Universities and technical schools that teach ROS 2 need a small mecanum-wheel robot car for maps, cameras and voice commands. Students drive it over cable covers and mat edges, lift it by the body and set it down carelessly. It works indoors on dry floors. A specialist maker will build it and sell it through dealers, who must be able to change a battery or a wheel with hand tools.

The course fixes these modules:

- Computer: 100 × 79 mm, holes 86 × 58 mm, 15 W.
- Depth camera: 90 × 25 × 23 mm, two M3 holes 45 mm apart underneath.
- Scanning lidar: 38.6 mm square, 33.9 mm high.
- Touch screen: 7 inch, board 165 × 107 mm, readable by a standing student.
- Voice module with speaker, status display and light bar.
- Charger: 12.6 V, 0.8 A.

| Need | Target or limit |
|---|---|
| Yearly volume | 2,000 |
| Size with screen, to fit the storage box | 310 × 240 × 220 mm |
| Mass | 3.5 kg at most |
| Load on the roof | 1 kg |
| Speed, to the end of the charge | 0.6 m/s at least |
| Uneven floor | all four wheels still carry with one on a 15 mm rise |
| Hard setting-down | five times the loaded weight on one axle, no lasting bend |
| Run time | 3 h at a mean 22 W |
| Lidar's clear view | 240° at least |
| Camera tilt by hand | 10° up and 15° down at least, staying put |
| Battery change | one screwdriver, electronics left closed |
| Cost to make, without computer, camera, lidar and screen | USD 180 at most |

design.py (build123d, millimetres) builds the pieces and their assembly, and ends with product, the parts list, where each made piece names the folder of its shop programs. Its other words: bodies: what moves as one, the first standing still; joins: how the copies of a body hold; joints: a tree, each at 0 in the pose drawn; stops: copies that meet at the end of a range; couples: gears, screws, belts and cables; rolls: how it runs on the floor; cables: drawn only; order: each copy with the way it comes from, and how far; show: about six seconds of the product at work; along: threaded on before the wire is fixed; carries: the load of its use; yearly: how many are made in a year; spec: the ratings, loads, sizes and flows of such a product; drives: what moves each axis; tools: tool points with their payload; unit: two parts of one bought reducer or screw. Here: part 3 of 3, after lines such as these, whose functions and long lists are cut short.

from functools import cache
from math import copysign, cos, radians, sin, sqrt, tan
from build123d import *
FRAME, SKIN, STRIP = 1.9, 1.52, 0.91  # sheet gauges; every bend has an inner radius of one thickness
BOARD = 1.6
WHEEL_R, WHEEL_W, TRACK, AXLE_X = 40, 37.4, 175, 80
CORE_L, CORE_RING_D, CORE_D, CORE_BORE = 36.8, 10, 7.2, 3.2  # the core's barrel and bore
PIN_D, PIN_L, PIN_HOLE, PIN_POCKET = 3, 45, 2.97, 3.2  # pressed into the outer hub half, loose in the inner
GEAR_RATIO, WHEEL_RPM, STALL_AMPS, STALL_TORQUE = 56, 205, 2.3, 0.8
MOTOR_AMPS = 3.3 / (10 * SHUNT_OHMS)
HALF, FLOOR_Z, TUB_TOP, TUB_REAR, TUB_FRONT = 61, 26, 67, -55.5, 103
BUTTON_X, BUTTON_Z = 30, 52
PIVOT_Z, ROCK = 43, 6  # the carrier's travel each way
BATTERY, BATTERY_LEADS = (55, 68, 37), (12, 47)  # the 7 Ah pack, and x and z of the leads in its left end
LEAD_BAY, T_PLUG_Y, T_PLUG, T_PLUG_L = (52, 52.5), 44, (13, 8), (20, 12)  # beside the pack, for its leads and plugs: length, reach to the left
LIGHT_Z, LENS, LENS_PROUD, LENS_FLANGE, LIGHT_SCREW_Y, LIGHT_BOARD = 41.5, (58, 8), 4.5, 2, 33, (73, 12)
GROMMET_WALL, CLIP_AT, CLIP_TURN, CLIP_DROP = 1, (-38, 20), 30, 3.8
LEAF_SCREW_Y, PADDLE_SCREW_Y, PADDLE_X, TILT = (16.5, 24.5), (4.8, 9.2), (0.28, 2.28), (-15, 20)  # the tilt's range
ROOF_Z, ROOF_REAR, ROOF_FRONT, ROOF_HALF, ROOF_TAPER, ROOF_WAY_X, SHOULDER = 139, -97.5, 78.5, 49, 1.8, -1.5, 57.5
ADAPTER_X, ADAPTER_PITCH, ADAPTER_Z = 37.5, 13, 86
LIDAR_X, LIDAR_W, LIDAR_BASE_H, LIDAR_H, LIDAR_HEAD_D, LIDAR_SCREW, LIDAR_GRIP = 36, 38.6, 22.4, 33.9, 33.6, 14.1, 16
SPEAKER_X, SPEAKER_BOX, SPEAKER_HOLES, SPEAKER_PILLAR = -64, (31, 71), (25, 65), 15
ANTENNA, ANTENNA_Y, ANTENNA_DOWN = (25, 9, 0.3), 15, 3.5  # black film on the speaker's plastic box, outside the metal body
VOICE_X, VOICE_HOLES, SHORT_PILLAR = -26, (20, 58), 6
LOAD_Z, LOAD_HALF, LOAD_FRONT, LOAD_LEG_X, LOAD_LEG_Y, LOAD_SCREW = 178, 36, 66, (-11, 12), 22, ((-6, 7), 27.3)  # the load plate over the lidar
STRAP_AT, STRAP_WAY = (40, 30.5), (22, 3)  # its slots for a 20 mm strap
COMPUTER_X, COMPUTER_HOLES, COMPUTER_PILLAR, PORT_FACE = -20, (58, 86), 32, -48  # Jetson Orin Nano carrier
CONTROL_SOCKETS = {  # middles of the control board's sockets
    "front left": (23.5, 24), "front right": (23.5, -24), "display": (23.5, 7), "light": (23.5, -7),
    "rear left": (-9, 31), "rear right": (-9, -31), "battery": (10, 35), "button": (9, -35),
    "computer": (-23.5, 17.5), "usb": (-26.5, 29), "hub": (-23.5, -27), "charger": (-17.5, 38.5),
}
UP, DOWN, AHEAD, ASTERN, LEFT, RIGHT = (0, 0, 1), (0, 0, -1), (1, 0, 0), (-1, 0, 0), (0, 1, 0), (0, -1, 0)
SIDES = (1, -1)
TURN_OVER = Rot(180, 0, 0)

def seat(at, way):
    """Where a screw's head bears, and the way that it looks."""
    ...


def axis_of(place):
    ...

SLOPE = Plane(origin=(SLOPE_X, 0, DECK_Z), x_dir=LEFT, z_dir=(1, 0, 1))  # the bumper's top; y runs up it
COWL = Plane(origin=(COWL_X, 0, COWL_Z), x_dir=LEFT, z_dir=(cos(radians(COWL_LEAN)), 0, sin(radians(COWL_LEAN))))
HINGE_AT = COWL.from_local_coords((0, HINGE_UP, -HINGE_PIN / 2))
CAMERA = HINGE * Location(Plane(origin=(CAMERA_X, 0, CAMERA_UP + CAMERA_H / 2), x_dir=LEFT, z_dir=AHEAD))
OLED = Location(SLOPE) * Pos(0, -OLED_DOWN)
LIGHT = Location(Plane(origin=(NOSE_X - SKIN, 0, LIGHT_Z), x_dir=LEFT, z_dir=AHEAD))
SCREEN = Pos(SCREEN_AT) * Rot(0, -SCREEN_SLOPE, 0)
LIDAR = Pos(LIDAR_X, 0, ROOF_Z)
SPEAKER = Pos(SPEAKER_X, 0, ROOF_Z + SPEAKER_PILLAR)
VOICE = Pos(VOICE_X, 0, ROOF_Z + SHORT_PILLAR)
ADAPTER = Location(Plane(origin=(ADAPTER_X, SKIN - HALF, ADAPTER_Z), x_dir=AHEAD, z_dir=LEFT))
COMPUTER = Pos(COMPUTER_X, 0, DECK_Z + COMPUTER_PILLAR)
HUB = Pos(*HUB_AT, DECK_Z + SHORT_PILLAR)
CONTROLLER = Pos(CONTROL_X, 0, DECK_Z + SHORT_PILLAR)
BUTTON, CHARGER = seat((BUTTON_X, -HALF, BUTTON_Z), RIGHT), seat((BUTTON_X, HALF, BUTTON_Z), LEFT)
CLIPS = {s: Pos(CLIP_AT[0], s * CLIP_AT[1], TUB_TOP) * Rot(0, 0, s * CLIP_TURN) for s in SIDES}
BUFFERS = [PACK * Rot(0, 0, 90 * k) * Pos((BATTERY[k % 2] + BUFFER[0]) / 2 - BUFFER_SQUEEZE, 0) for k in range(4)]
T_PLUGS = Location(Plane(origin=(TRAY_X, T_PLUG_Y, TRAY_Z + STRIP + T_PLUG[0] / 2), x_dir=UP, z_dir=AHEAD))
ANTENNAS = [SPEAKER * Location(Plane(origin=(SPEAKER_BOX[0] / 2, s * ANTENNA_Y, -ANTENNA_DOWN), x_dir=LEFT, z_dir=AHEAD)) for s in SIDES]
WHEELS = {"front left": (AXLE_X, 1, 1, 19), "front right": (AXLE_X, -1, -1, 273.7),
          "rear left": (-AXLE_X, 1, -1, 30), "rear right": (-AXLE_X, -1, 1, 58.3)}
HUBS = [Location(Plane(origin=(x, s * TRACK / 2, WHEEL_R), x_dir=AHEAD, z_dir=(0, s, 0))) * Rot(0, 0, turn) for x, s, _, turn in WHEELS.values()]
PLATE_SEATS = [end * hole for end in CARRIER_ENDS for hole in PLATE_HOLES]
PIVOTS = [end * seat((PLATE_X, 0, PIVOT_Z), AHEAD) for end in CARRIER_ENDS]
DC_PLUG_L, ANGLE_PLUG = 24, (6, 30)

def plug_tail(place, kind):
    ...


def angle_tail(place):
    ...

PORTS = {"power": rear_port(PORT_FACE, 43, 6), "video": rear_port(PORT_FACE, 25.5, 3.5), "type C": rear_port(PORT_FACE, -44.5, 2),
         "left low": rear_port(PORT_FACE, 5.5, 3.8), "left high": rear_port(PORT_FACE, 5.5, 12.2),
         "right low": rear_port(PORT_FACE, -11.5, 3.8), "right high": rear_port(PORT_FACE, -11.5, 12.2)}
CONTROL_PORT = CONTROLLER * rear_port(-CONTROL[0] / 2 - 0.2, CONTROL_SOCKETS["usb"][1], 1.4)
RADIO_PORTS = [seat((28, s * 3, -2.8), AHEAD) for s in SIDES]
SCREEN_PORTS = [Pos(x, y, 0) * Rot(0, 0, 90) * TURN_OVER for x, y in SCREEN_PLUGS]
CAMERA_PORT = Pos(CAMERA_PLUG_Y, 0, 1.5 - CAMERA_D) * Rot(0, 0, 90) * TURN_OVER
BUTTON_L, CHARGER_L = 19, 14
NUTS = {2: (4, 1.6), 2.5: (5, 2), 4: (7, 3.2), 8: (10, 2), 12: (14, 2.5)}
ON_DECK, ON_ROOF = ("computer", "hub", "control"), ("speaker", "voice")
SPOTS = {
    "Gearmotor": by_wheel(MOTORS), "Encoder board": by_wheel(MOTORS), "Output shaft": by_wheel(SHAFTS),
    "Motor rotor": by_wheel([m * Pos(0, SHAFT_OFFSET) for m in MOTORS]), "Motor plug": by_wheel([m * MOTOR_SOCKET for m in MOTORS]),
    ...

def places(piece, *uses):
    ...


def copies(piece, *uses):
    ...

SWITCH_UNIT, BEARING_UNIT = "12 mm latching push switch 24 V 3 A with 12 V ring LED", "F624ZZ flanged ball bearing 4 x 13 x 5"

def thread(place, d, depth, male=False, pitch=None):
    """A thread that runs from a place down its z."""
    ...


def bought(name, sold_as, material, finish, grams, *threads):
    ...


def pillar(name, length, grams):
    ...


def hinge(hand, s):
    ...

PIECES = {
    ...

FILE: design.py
    **bought("Gamepad receiver", "USB nano receiver 2.4 GHz 5 V 0.15 W of a wireless gamepad", "ABS", "black plastic", 2),

    **bought("Lidar adapter", "USB serial adapter module 5 V for the lidar", "FR4", "black plastic", 5, *[thread(Pos(k * ADAPTER_PITCH, 0) * TURN_OVER, 2.5, 4.2) for k in (-1, 0, 1)]),
    **hinge("Left", 1), **hinge("Right", -1),
    **bought("Battery", "lithium-ion battery pack 3S2P 11.1 V 7 Ah, 10 A peak, with protection board and thermistor", "PVC", "#2a6fd6 plastic", 310),
    **bought("Battery pad", "self-adhesive EVA foam pad 20 x 40 x 15", "foam", "black foam", 0.8), **bought("Battery buffer", "self-adhesive EVA foam strip 3 x 5, 40 long", "foam", "black foam", 0.06),
    **bought("Pack plug", "T-plug, female, 25 A", "PA6", "#b3261e plastic", 2.5), **bought("Supply plug", "T-plug, male, 25 A", "PA6", "#b3261e plastic", 2),
    **bought("Side grommet", "rubber edging, U-section, for 1.5 mm sheet, 55 long", "rubber", "black rubber", 0.4),
    **bought("Front grommet", "rubber edging, U-section, for 1.5 mm sheet, 91 long", "rubber", "black rubber", 0.6),
    **bought("Battery edging", "rubber edging, U-section, for 2 mm sheet, 290 long", "rubber", "black rubber", 2.1),
    **bought("Cable clip", "self-adhesive nylon clip for 3 mm cable", "PA6", "black plastic", 0.3),
    **bought("Power switch", SWITCH_UNIT, "stainless steel 304", "stainless steel", 7, thread(Location(), 12, 10, True, 0.75)),
    **bought("Switch light ring", SWITCH_UNIT, "PC", "#45d058 plastic", 0.1), **bought("Switch cap", SWITCH_UNIT, "stainless steel 304", "stainless steel", 1),
    **bought("Switch nut", "panel nut M12 x 0.75", "brass", "nickel", 1.2, thread(Pos(0, 0, NUTS[12][1]), 12, NUTS[12][1], pitch=0.75)),
    **bought("Charging socket", "DC panel socket 4.0 x 1.7, 12.6 V 2 A", "brass", "nickel", 3, thread(Location(), 8, 8, True, 0.75)),
    **bought("Socket nut", "panel nut M8 x 0.75", "brass", "nickel", 0.6, thread(Pos(0, 0, NUTS[8][1]), 8, NUTS[8][1], pitch=0.75)),
    **bought("Motor plug", "JST PHR-6 plug", "PA6", "white plastic", 0.4), **bought("USB plug", "moulded USB-A plug", "PVC", "black plastic", 6),
    **bought("DC plug", "moulded barrel plug 5.5 x 2.5", "PVC", "black plastic", 4), **bought("DisplayPort plug", "moulded DisplayPort plug of an active HDMI lead 0.25 m", "PVC", "black plastic", 12),
    **bought("HDMI plug", "moulded HDMI plug", "PVC", "black plastic", 9),
    **bought("Micro-B plug", "moulded USB micro-B plug", "PVC", "black plastic", 3), **bought("USB socket", "USB micro-B socket, horizontal, with soldered legs", "brass", "nickel", 0.3),
    **bought("Camera plug", "moulded USB-C plug with long boot", "PVC", "black plastic", 4), **bought("Angle plug", "moulded right-angle USB-C plug", "PVC", "black plastic", 4),
    **pillar("Long pillar", COMPUTER_PILLAR, 5.1), **pillar("Speaker pillar", SPEAKER_PILLAR, 2.4), **pillar("Short pillar", SHORT_PILLAR, 1),
    **bought("Spacer", "nylon spacer 3.2 x 5.5 x 7", "PA6", "white plastic", 0.13),
    **bought("Countersunk screw", "ISO 7046 countersunk screw M2.5 x 5", "steel", "zinc steel", 0.25, thread(Pos(0, 0, -1.1), 2.5, 3.9, True)),
    # Machine screws and pillars have a nylon locking patch, and the set screws take medium thread locker
    "Roller pin": {"bought": f"ISO2338 {PIN_D}x{PIN_L}"}, "Set screw": {"bought": "ISO4026 M3x4"}, "Hub screw": {"bought": "TAPPING 2.2x13", "finish": "blackened steel"},
    "Case screw": {"bought": "TAPPING 2.9x16"}, "Wheel screw": {"bought": "ISO7045 M4x12", "finish": "blackened steel"}, "Pivot bolt": {"bought": "ISO7045 M4x16"},
    "Washer": {"bought": "ISO7089 M4"}, "Wave washer": {"bought": "DIN137 M4", "finish": "blackened steel"},
    "Locknut": {"bought": "ISO10511 M4"}, "Nut M2.5": {"bought": "ISO4032 M2.5"}, "Nut M2": {"bought": "ISO4032 M2"},
    "Hinge screw": {"bought": "ISO7045 M2x5", "finish": "blackened steel"}, "Clinch nut M3": {"bought": "CLINCH M3"}, "Clinch nut M2.5": {"bought": "CLINCH M2.5"},
    **{f"Screw {size}": {"bought": f"ISO7045 {size}"} for size in ("M3x5", "M3x6", "M3x8", "M2.5x6", "M2.5x8", "M2x4", "M2x5", "M2x20")},
}


# ---------------------------------------------------------------- bodies, joins and joints
FRONT, REAR = ("front left", "front right"), ("rear left", "rear right")
WHEEL_PIECES = ("Output shaft", "Coupling", "Set screw", "Outer hub right", "Outer hub left", "Inner hub right", "Inner hub left", "Roller pin", "Hub screw", "Wheel screw", "Wave washer")
CAMERA_COPIES = ["Camera-1", "Camera glass-1", "Large lens-1", "Large lens-2", "Small lens-1", "Small lens-2"]
ROLLER_COPIES = {wheel: list(zip(copies("Roller core", wheel), copies("Roller tread", wheel))) for wheel in WHEELS}
BUFFER_COPIES = [f"Battery buffer-{k + 1}" for k in range(len(BUFFERS))]
CARRIER_PLATES, BEARING_ANGLES = ("Front carrier plate-1", "Rear carrier plate-1"), ("Bulkhead-1", "Pivot bracket-1")
CLINCHED_IN = {**dict.fromkeys(("tray", "deck", "tail"), "Chassis-1"), **dict.fromkeys(("shell", "cowl side", "stay", *ON_DECK), "Deck-1"),
               **dict.fromkeys(("support foot", "load plate", *ON_ROOF), "Shell-1"), "cowl front": "Cowl stay-1", "support top": "Screen back-1", "bulkhead": "Bulkhead-1", "feet": "Pivot bracket-1"}


def of(pieces, *uses):
    return [copy for piece in pieces for copy in copies(piece, *uses)]


def clinch_nuts(sheet):
    """The nuts that are pressed into one sheet piece, each with its place."""
    def host(use, place):
        return f"Motor bracket-{1 if place.position.Y < 0 else 2}" if use == "plates" else CLINCHED_IN[use]
    return [(copy, place) for piece in ("Clinch nut M3", "Clinch nut M2.5") for use in SPOTS[piece]
            for copy, place in zip(copies(piece, use), places(piece, use)) if host(use, place) == sheet]


def hinge_joint(name, on, place, **more):
    return {"name": name, "type": "hinge", "on": on, "moves": name, "at": list(place.position), "axis": list(axis_of(place)), **more}


BODIES = {
    "frame": ["Chassis-1"],
    "pendulum": [*CARRIER_PLATES, *[f"{piece}-{k}" for piece in ("Motor bracket", "Bearing inner ring") for k in (1, 2)],
                 *of(("Gearmotor", "Encoder board", "Motor plug", "Screw M3x5"), *REAR),
                 *of(("Screw M3x6", "Clinch nut M3", "Pivot bolt", "Locknut", "Washer"), "plates", "pivot", "inner", "outer")],
    **{f"{wheel} wheel": of(WHEEL_PIECES, wheel) for wheel in WHEELS},
    **{f"{wheel} rotor": copies("Motor rotor", wheel) for wheel in WHEELS},
    **{f"{wheel} roller {k + 1}": list(pair) for wheel in WHEELS for k, pair in enumerate(ROLLER_COPIES[wheel])},
    "camera tilt": [*CAMERA_COPIES, "Camera plug-1", "Camera bracket-1", "Left hinge pin-1", "Right hinge pin-1", *of(("Screw M3x5", "Screw M2x4"), "camera", "paddles")],
    "lidar scan": ["Lidar head-1"],
}

CLINCHED = ("Chassis-1", "Deck-1", "Cowl stay-1", "Shell-1", "Screen back-1", "Motor bracket-1", "Motor bracket-2", *BEARING_ANGLES)
JOINS = [
    *[[nut, sheet, "press"] for sheet in CLINCHED for nut, _ in clinch_nuts(sheet)],
    *[[f"Bearing outer ring-{k}", angle, "press"] for k, angle in enumerate(BEARING_ANGLES, 1)],  # lightly: their flanges take the thrust
    *[[tread, core, "overmould"] for wheel in WHEELS for core, tread in ROLLER_COPIES[wheel]],
    *[[pin, *of(("Outer hub right", "Outer hub left"), wheel), "press"] for wheel in WHEELS for pin in copies("Roller pin", wheel)],
    ["USB socket-1", "Control board-1", "solder"], ["Computer ports-1", "Computer-1", "solder"], ["Hub ports-1", "USB hub-1", "solder"],
    ["Pack plug-1", "Supply plug-1", "press"],
    *[[plug, board, "press"] for plug, board in zip(copies("Motor plug"), copies("Encoder board"))],
    *[[plug, "Computer ports-1", "press"] for plug in ("DC plug-1", "DisplayPort plug-1", "Gamepad receiver-1", *copies("USB plug", "touch", "uplink", "control"))],
    *[[plug, "Hub ports-1", "press"] for plug in copies("USB plug", "voice", "camera", "lidar")],
    ["HDMI plug-1", "Screen-1", "press"], ["Camera plug-1", "Camera-1", "press"], ["Micro-B plug-1", "USB socket-1", "press"],
    *[[plug, board, "press"] for plug, board in zip(copies("Angle plug"), ("Voice board-1", "USB hub-1", "Screen-1"))],
    *[[copy, "Deck-1", "glue"] for copy in ("Battery pad-1", "Cable clip-1", "Cable clip-2")],
    *[[strip, "Battery tray-1", "glue"] for strip in BUFFER_COPIES],
    *[[antenna, "Speaker-1", "glue"] for antenna in ("Antenna-1", "Antenna-2")],
    ["Supply plug-1", "Battery tray-1", "rests"],  # with the tray off, the pair hangs out of the bay on its leads, and is parted there
]

AXLE_ON = {wheel: "frame" if wheel in FRONT else "pendulum" for wheel in WHEELS}
JOINTS = [
    hinge_joint("pendulum", "frame", PIVOTS[0], range=[-ROCK, ROCK], holds_by="load", lifted=True),
    *[hinge_joint(f"{wheel} wheel", AXLE_ON[wheel], seat(hub.position, LEFT)) for wheel, hub in zip(WHEELS, HUBS)],
    *[hinge_joint(f"{wheel} rotor", AXLE_ON[wheel], seat(places("Motor rotor", wheel)[0].position, LEFT)) for wheel in WHEELS],
    *[hinge_joint(f"{wheel} roller {k + 1}", f"{wheel} wheel", place) for wheel in WHEELS for k, place in enumerate(places("Roller core", wheel))],
    hinge_joint("camera tilt", "frame", seat(HINGE_AT, LEFT), range=list(TILT), holds_by=["Left hinge leaf-1", "Left hinge pin-1"]),
    hinge_joint("lidar scan", "frame", LIDAR),
]


# ---------------------------------------------------------------- wiring
# Rails
#   12 V   battery, 9.6-12.6 V, 8.8 A, 10 A peak: T-plug, XT30 on the control board, 10 A fuse, and a P-FET that the power switch turns on.
#          Feeds the four motor drivers and, through a 3 A fuse, the computer (1.5 A). Switching off cuts the drives.
#          Each driver holds its motor to 1.83 A (1.7 A rated; the wheels skid at about 0.9 A), within the 2 A of its plugs.
#          All four at that limit, the computer and the 5 V rail (0.9 A at the pack) take 9.7 A, for 0.5 s at most.
#    5 V   TPS5430 on the control board, 3 A: USB hub (camera 0.5 A, lidar 0.35 A, voice module 0.2 A) and light bar (0.7 A).
#  3.3 V   AMS1117 on the control board, 0.3 A: microcontroller, inertial sensor, encoders and display.
#    USB   computer, 5 V 0.9 A a port: screen (0.5 A) and gamepad receiver (0.03 A).
# Loads
#   each gearmotor   its own DRV8870; its Hall encoder on a timer input; one six-core lead. The microcontroller reads each shunt,
#                    and switches off a wheel that stays at the limit for 0.5 s; in a reset the drivers are off
#   power switch     gate of the P-FET; its ring LED on the switched 12 V, through a 0.25 A fuse; one four-core lead,
#                    on the only five-way plug, so that it can't change places with the display's
#   display          I2C; four-core lead          light bar   one data line; three wires
#   camera, voice    USB leads to the hub         lidar       four wires to its serial adapter, USB from there to the hub
#   speaker          the voice module's amplifier; red and black pair
#   screen           video and USB leads from the computer, whose fan runs from its own board
#   radio            the computer's Wi-Fi card; a coaxial lead to each antenna, which is passed up through the roof's oval hole
#   charging socket  12.6 V 0.8 A charger; red and black pair to the control board, then a cut-off above 13.6 V, a P-FET with an ideal-diode controller and a
#                    1.1 A resettable fuse to the pack, ahead of the power switch's P-FET. The socket's pin is dead, a wrong or reversed adapter is
#                    shut out, and the pack fills to 12.6 V
BLACK_LEAD, RED_LEAD, GREEN_LEAD = "black rubber", "#d0202a plastic", "#1c8a4c plastic"


def lead(d, finish, start, way, end, bodies=("frame", "frame")):
    """A cable that leaves one mouth square to it, passes the points of its way and enters another."""
    points = [start.position, *map(Vector, way), end.position]
    headings = [axis_of(start), *[((c - b).normalized() + (b - a).normalized()).normalized() for a, b, c in zip(points, points[1:], points[2:])], -axis_of(end)]
    owners = [bodies[0], *["frame"] * len(way), bodies[1]]
    return {"d": d, "finish": finish, "through": [[body, list(p), list(h)] for body, p, h in zip(owners, points, headings)]}


def ribbon(d, finishes, start, way, end, spread):
    """Single wires side by side. They start in a row along spread, and twist no more than their way makes them."""
    wires, spread = [[] for _ in finishes], Vector(spread)
    for body, point, heading in lead(d, None, start, way, end)["through"]:
        spread = (spread - Vector(heading) * spread.dot(Vector(heading))).normalized()
        for k, wire in enumerate(wires):
            wire.append([body, list(Vector(point) + spread * 1.1 * d * (k - (len(wires) - 1) / 2)), heading])
    return [{"d": d, "finish": finish, "through": wire} for finish, wire in zip(finishes, wires)]


def header(name, height=6):
    return CONTROLLER * Pos(*CONTROL_SOCKETS[name], BOARD + height)


def usb_tail(use):
    return plug_tail(places("USB plug", use)[0], "USB plug")


def motor_lead(wheel):
    s, start = WHEELS[wheel][1], plug_tail(places("Motor plug", wheel)[0], "Motor plug")
    clip = [(CLIPS[1] * Pos(x, 0, -CLIP_DROP)).position for x in (-7, -3, 3, 7)]
    way = [(81.5, 6, 78), (73.5, 16, 92.5)] if wheel in FRONT else [(-77.5, 6, 73), (-70, 7.5, 75.5), (-63, 9, 70), (-56.5, 11, 63.5), *clip, (8, 45, 58), (20, 49, 60.5), (23.5, 50, 70), (23.5, 49.5, 82), (24.5, 47, 89), (28, 40, 92.5), (31.5, 33.5, 89)]
    return lead(3, "#2f8f5a plastic", start, [(x, s * y, z) for x, y, z in way], header(wheel), (AXLE_ON[wheel], "frame"))


def antenna_lead(s, antenna, port):
    way = [(-42, 5, 144), (-28, 2, 142), (-11, 1.5, 142), (ROOF_WAY_X, 1.5, ROOF_Z - SKIN / 2), (8, 2, 132.5), (16.5, 3, 120), (17.5, 3, 104)]
    return lead(1.13, BLACK_LEAD, antenna * Pos(-s * 9, -3, ANTENNA[2]), [(x, s * y, z) for x, y, z in way], COMPUTER * port)


PAIR = (RED_LEAD, BLACK_LEAD)
CABLES = [
    *[motor_lead(wheel) for wheel in WHEELS],
    *[antenna_lead(*ends) for ends in zip(SIDES, ANTENNAS, RADIO_PORTS)],
    *ribbon(2.2, PAIR, seat((BATTERY_LEADS[0], BATTERY[1] / 2, BATTERY_LEADS[1]), LEFT), [(2, 44, 47), (-14, 44, 46), (-25, 44, 36)], T_PLUGS * Pos(0, 0, -T_PLUG_L[0]) * TURN_OVER, AHEAD),
    *ribbon(2.2, PAIR, T_PLUGS * Pos(0, 0, T_PLUG_L[1]), [(22, 44, 31), (33, 42, 39), (41, 28, 38), (52, 23, 39), (58, 32, 43), (50, 43, 49), (38, 48, 58), (33.5, 48.5, 67), (36, 48.5, 86), (44, 42, 96)],
            header("battery", 10), UP),
    *ribbon(1.3, PAIR, CHARGER * Pos(0, 0, -CHARGER_L) * TURN_OVER, [(30, 40, 55), (29.5, 41, 61), (29, 48, 64), (28.5, 51.5, 70), (28.5, 52, 84), (26, 48, 97), (24, 40, 96)], header("charger"), AHEAD),
    lead(2.4, BLACK_LEAD, seat((BUTTON_X + 3, BUTTON_L - HALF, BUTTON_Z), (1, 1, 0)), [(42, -34, 49), (52, -35, 49), (54.5, -44, 53), (45, -49, 58), (35.5, -49, 62), (33, -49, 72), (35, -47, 84), (43, -41, 92)], header("button")),
    lead(2.4, "#d8b21c plastic", OLED * Pos(0, 0, -SKIN - 7) * TURN_OVER, [(98, 2, 52), (91, 3, 61), (89, 5, 78), (77, 7, 91)], header("display")),
    *ribbon(1, (*PAIR, GREEN_LEAD), LIGHT * Pos(0, 0, -LENS_FLANGE - BOARD - 6) * TURN_OVER,
            [(101, -1, 44), (93, -3, 54), (90, -5, 70), (88, -11, 86), (83, -28, 91), (77, -45, 89), (74, -44, 80), (77, -28, 79), (77, -13, 83), (70, -7, 90)], header("light"), LEFT),
    lead(3, BLACK_LEAD, COMPUTER * PORTS["power"] * Pos(0, 0, DC_PLUG_L), [(-102, 41, 98), (-91, 38, 86), (-50, 34, 89), (-5, 23, 92), (9, 20, 94)], header("computer", 7)),
    *ribbon(1.4, PAIR, header("hub"), [(8, -26, 91)], HUB * Pos(12.5, -11, BOARD + 6), LEFT),
    lead(3.5, BLACK_LEAD, usb_tail("control"), [(-103, -2, 106), (-98, 14, 94), (-70, 25, 88), (-36, 29, 80)], plug_tail(CONTROL_PORT, "Micro-B plug")),
    lead(4, BLACK_LEAD, usb_tail("uplink"), [(-106, 16, 97), (-92, 25, 81), (-66, 19, 79)], angle_tail(*places("Angle plug", "uplink"))),
    *ribbon(0.8, (BLACK_LEAD, GREEN_LEAD, "#e0c020 plastic", RED_LEAD), LIDAR * seat((1.2, 3 - LIDAR_W / 2, 5.5), RIGHT),
            [(36.6, -24.5, 139), (38, -32, 131), (39, -49, 125), (34, -53, 116), (30, -53.5, 106), (38, -53, 101), (47, -53, 101)], ADAPTER * seat((13, -8, 6.3), RIGHT), AHEAD),
    lead(3.5, BLACK_LEAD, ADAPTER * seat((-18, 0, 6.2), ASTERN), [(-20, -52, 88), (-62, -50, 93), (-88, -36, 96), (-96, -15, 93)], usb_tail("lidar")),
    *ribbon(1.3, PAIR, VOICE * seat((-1, -21.2, BOARD + 2.6), ASTERN), [(-41, -30, 155.5), (-55, -39, 159), (-68, -39, 159.5), (-74, -24, 159), (-68, -8, 162), (-60, 10, 165), (-58, 24, 162)],
            SPEAKER * Pos(0, 27, 2.5), LEFT),
    lead(3.5, BLACK_LEAD, angle_tail(*places("Angle plug", "voice")),
         [(-86, -40, 148), (-107, -42, 144), (-124, -42, 134), (-135, -42, 115), (-131, -42, 99), (-114, -39, 85), (-92, -29, 86)], usb_tail("voice")),
    lead(4.5, BLACK_LEAD, plug_tail(CAMERA * CAMERA_PORT, "USB-C plug"),
         [(5, -44, 116), (-40, -45, 120), (-72, -45, 123), (-94, -46, 120), (-111, -47, 110), (-121.5, -48.5, 96), (-119.5, -45, 84), (-106, -39.5, 77), (-90, -31, 79.5)],
         usb_tail("camera"), ("camera tilt", "frame")),
    # The screen's leads, 0.25 and 0.15 m over their plugs, hang in loops in the open rear
    lead(5, BLACK_LEAD, plug_tail(COMPUTER * PORTS["video"], "DisplayPort plug"), [(-138, 10, 103), (-127, -10, 90), (-110, -1, 80), (-110, 30, 80), (-107, 48, 89)], plug_tail(SCREEN * SCREEN_PORTS[0], "HDMI plug")),
    lead(3.5, BLACK_LEAD, angle_tail(*places("Angle plug", "touch")), [(-126, -14, 132), (-129, -14, 117), (-120, 2, 110)], usb_tail("touch")),
]


# ---------------------------------------------------------------- order of assembly
def put(names, way=None, travel=30):
    return {"put": names.split(", ") if isinstance(names, str) else list(names), **({"from": list(way), "travel": travel} if way else {})}


def along_axes(pairs, travel):
    """Copies that each come along their own z: one step for each direction."""
    ways = {}
    for copy, place in pairs:
        ways.setdefault(tuple(round(v, 5) + 0.0 for v in axis_of(place)), []).append(copy)
    return [put(names, way, travel) for way, names in ways.items()]


def fit(piece, *uses, travel=8):
    return along_axes(zip(copies(piece, *uses), places(piece, *uses)), travel)


def with_nuts(sheet):
    return [put(sheet), *along_axes(clinch_nuts(sheet), 2)]


def group(name, way, travel, *steps):
    return [{"group": name, "steps": list(steps)}, put(f"@{name}", way, travel)]


def gearmotor(wheel):
    return of(("Gearmotor", "Encoder board", "Motor rotor", "Output shaft"), wheel)


def front_drive(wheel):
    inward = -WHEELS[wheel][1] * 4.6  # the boss clears the wall, then the shaft rises up its slot
    return [{"put": gearmotor(wheel), "path": [[0, inward, 0], [0, 0, 45]]}, *fit("Screw M3x5", wheel)]


def rear_drive(wheel, bracket):
    return [*with_nuts(bracket), put(gearmotor(wheel), (0, -WHEELS[wheel][1], 0), 30), *fit("Screw M3x5", wheel)]


def carrier_end(k):
    out, (inner, outer) = axis_of(PIVOTS[k - 1]), (copies("Washer", use)[k - 1] for use in ("inner", "outer"))
    bracket = group(f"pivot bearing {k}", out, 15, *with_nuts(BEARING_ANGLES[k - 1]), put(f"Bearing outer ring-{k}, Bearing inner ring-{k}", -out, 6))
    return group(f"carrier end {k}", out, 15, put(CARRIER_PLATES[k - 1]), put(f"Pivot bolt-{k}", -out, 18), put(inner, out, 15), *bracket, put(outer, out, 9), put(f"Locknut-{k}", out, 8))


def plate_screws(ends, sides):
    """The screws of the front (1) and rear (-1) carrier plate into the left (1) and right (-1) motor bracket."""
    chosen = lambda p: copysign(1, p.X + AXLE_X) in ends and copysign(1, p.Y) in sides
    return along_axes([(screw, place) for screw, place in zip(copies("Screw M3x6", "plates"), PLATE_SEATS) if chosen(place.position)], 8)


def wheel_steps(wheel):
    out = Vector(0, WHEELS[wheel][1], 0)
    rollers = []
    for pin, (core, tread), place in zip(copies("Roller pin", wheel), ROLLER_COPIES[wheel], places("Roller core", wheel)):
        rollers += [put(pin, -axis_of(place), 25), *group(f"{core} with tread", -axis_of(place), PIN_L, put(core), put(tread, -axis_of(place), CORE_L))]
    hub = group(f"{wheel} wheel", out, 25, put(of(("Outer hub right", "Outer hub left"), wheel)), *rollers,
                put(of(("Inner hub right", "Inner hub left"), wheel), -out, 25), *fit("Hub screw", wheel, travel=15))
    return [*fit("Coupling", wheel, travel=14), *fit("Set screw", wheel, travel=5), *hub, *fit("Wave washer", wheel, travel=18), *fit("Wheel screw", wheel, travel=22)]


def on_pillars(use, pillar_piece, names):
    return [*fit(pillar_piece, use), put(names, UP, 20), *fit("Screw M2.5x6", use)]


SCREEN_UP, COWL_OUT = axis_of(SCREEN), COWL.z_dir
ORDER = [
    *with_nuts("Chassis-1"), put("Battery edging-1", UP, 6), *front_drive("front left"), *front_drive("front right"),
    put("Power switch-1, Switch light ring-1, Switch cap-1", RIGHT, 22), put("Switch nut-1", LEFT, 20), put("Charging socket-1", LEFT, 16), put("Socket nut-1", RIGHT, 15),
    *group("carrier", UP, 50, *rear_drive("rear right", "Motor bracket-1"), *carrier_end(1), *plate_screws([1], [-1]),
           *group("left drive", LEFT, 70, *rear_drive("rear left", "Motor bracket-2")), *plate_screws([1], [1]), *carrier_end(2), *plate_screws([-1], SIDES)),
    put("Tongue doubler-1", DOWN, 10), *fit("Screw M3x8", travel=10), *fit("Motor plug"), put("Tail cover-1", ASTERN, 15), *fit("Screw M3x6", "tail"),
    *group("deck", UP, 50, *with_nuts("Deck-1"), put("Display-1", -SLOPE.z_dir, 6), *fit("Screw M2x5", "display"),
           put("Light lens-1", ASTERN, 8), put("Light board-1", ASTERN, 6), *fit("Screw M2.5x8", "light", travel=10), *fit("Nut M2.5", "light", travel=4),
           put("Battery pad-1, Cable clip-1, Cable clip-2", DOWN, 10), put("Side grommet-1, Side grommet-2, Front grommet-1", UP, 6),
           *group("stay", UP, 20, *with_nuts("Cowl stay-1")), *fit("Screw M3x6", "stay")),
    *fit("Screw M3x6", "deck"),
    {"group": "control board", "steps": [put("Control board-1"), put("USB socket-1", UP, 5)]},
    *on_pillars("control", "Short pillar", "@control board"), *on_pillars("hub", "Short pillar", "USB hub-1, Hub ports-1"),
    *fit("Angle plug", "uplink"), put("Micro-B plug-1", ASTERN, 6),
    *on_pillars("computer", "Long pillar", "Computer-1, Computer ports-1"),
    *group("cowl", UP, 40, put("Cowl-1"), put("Left hinge leaf-1, Left hinge pin-1", COWL_OUT, 15), put("Right hinge leaf-1, Right hinge pin-1", COWL_OUT, 15),
           *fit("Hinge screw"), *fit("Nut M2", "leaves", travel=4), put("Camera bracket-1", ASTERN, 15), *fit("Screw M2x4", travel=4),
           put(CAMERA_COPIES, UP, 15), *fit("Screw M3x5", "camera", travel=6), put("Camera plug-1", ASTERN, 8)),
    *fit("Screw M3x6", "cowl side", "cowl front"),
    *group("shell", UP, 75, *with_nuts("Shell-1"), put("Lidar adapter-1", LEFT, 10), *fit("Countersunk screw"),
           put("Lidar base-1, Lidar socket-1, Lidar head-1", UP, 10), *fit("Screw M2x20", travel=28), *fit("Nut M2", "lidar", travel=5),
           *on_pillars("speaker", "Speaker pillar", "Speaker-1"), *on_pillars("voice", "Short pillar", "Voice board-1, Speaker socket-1"),
           put("Right support-1, Left support-1", UP, 10), *fit("Screw M3x6", "support foot"), *fit("Angle plug", "voice", travel=6.5),
           put("Load plate-1", UP, 40), *fit("Screw M3x6", "load plate")),
    *fit("Screw M3x6", "shell"), put("Antenna-1, Antenna-2", AHEAD, 5), put("Gamepad receiver-1", ASTERN, 10),
    *fit("USB plug", travel=10), put("DC plug-1, DisplayPort plug-1", ASTERN, 10),
    *group("screen", SCREEN_UP, 30, put("Screen bezel-1"), put("Screen-1", -SCREEN_UP, 20), put(copies("Spacer"), -SCREEN_UP, 10),
           *group("screen back", -SCREEN_UP, 10, *with_nuts("Screen back-1")), *fit("Case screw", travel=18)),
    *fit("Screw M3x6", "support top"), put("HDMI plug-1", -SCREEN_UP, 8), *fit("Angle plug", "touch"),
    put("Battery-1", DOWN, 45), *group("T-plugs", DOWN, 20, put("Supply plug-1"), put("Pack plug-1", ASTERN, 10)),
    *group("tray", DOWN, 15, put("Battery tray-1"), put(BUFFER_COPIES, UP, 10)), *fit("Screw M3x6", "tray"),
    *[step for wheel in WHEELS for step in wheel_steps(wheel)],
]

WHEEL_DRIVE = {"rated": 0.6, "peak": round(STALL_TORQUE * MOTOR_AMPS / STALL_AMPS, 2), "speed": WHEEL_RPM * 6}
PAYLOAD_KG = 1
product = {
    "name": "Mecanum robot car", "yearly": 2000, "pieces": PIECES, "bodies": BODIES, "joins": JOINS, "joints": JOINTS,
    "stops": [*[{"joint": "pendulum", "at": end, "between": [CARRIER_PLATES[0], "Chassis-1"]} for end in (-ROCK, ROCK)],
              {"joint": "camera tilt", "at": TILT[0], "between": ["Camera bracket-1", "Cowl-1"]},
              {"joint": "camera tilt", "at": TILT[1], "between": ["Left hinge pin-1", "Left hinge leaf-1"]}],
    "couples": [{"follows": f"{wheel} rotor", "drive": f"{wheel} wheel", "ratio": GEAR_RATIO, "between": of(("Motor rotor", "Output shaft"), wheel), "unit": True} for wheel in WHEELS],
    "drives": [*[{"joint": f"{wheel} wheel", "by": of(("Gearmotor", "Output shaft"), wheel), **WHEEL_DRIVE} for wheel in WHEELS],
               {"joint": "lidar scan", "by": ["Lidar base-1", "Lidar head-1"], "rated": 0.002, "peak": 0.004, "speed": 2160}],  # 6 Hz; its torques are estimates
    # It also runs sideways and aslant and turns on the spot, with its wheels at different speeds and its rollers turning
    "rolls": {"along": list(AHEAD), "wheels": [[f"{wheel} wheel", *copies("Roller tread", wheel)] for wheel in WHEELS]},
    "tools": [{"on": "Load plate-1", "at": [STRAP_AT[0], 0, LOAD_Z], "payload_kg": PAYLOAD_KG}],
    "carries": [{"on": ["Load plate-1"], "newtons": 10 * PAYLOAD_KG}],
    "cables": CABLES, "order": ORDER,
    "show": [{"light": True, "move": {"lidar scan": 360, "camera tilt": TILT[1]}, "seconds": 1},
             {"move": {"roll": 300, "lidar scan": 1080}, "seconds": 2},
             {"move": {"pendulum": ROCK, "camera tilt": TILT[0], "lidar scan": 1260}, "seconds": 0.6},
             {"move": {"pendulum": -ROCK, "lidar scan": 1440}, "seconds": 0.6},
             {"move": {"pendulum": 0, "camera tilt": 0, "lidar scan": 1620}, "seconds": 0.5},
             {"move": {"roll": 0, "lidar scan": 2160}, "seconds": 1.6}],
    "spec": {"grams": 3200, "size": [274, 212, 200], "volts": 12.6, "watts": 22, "run_hours": 3},
}
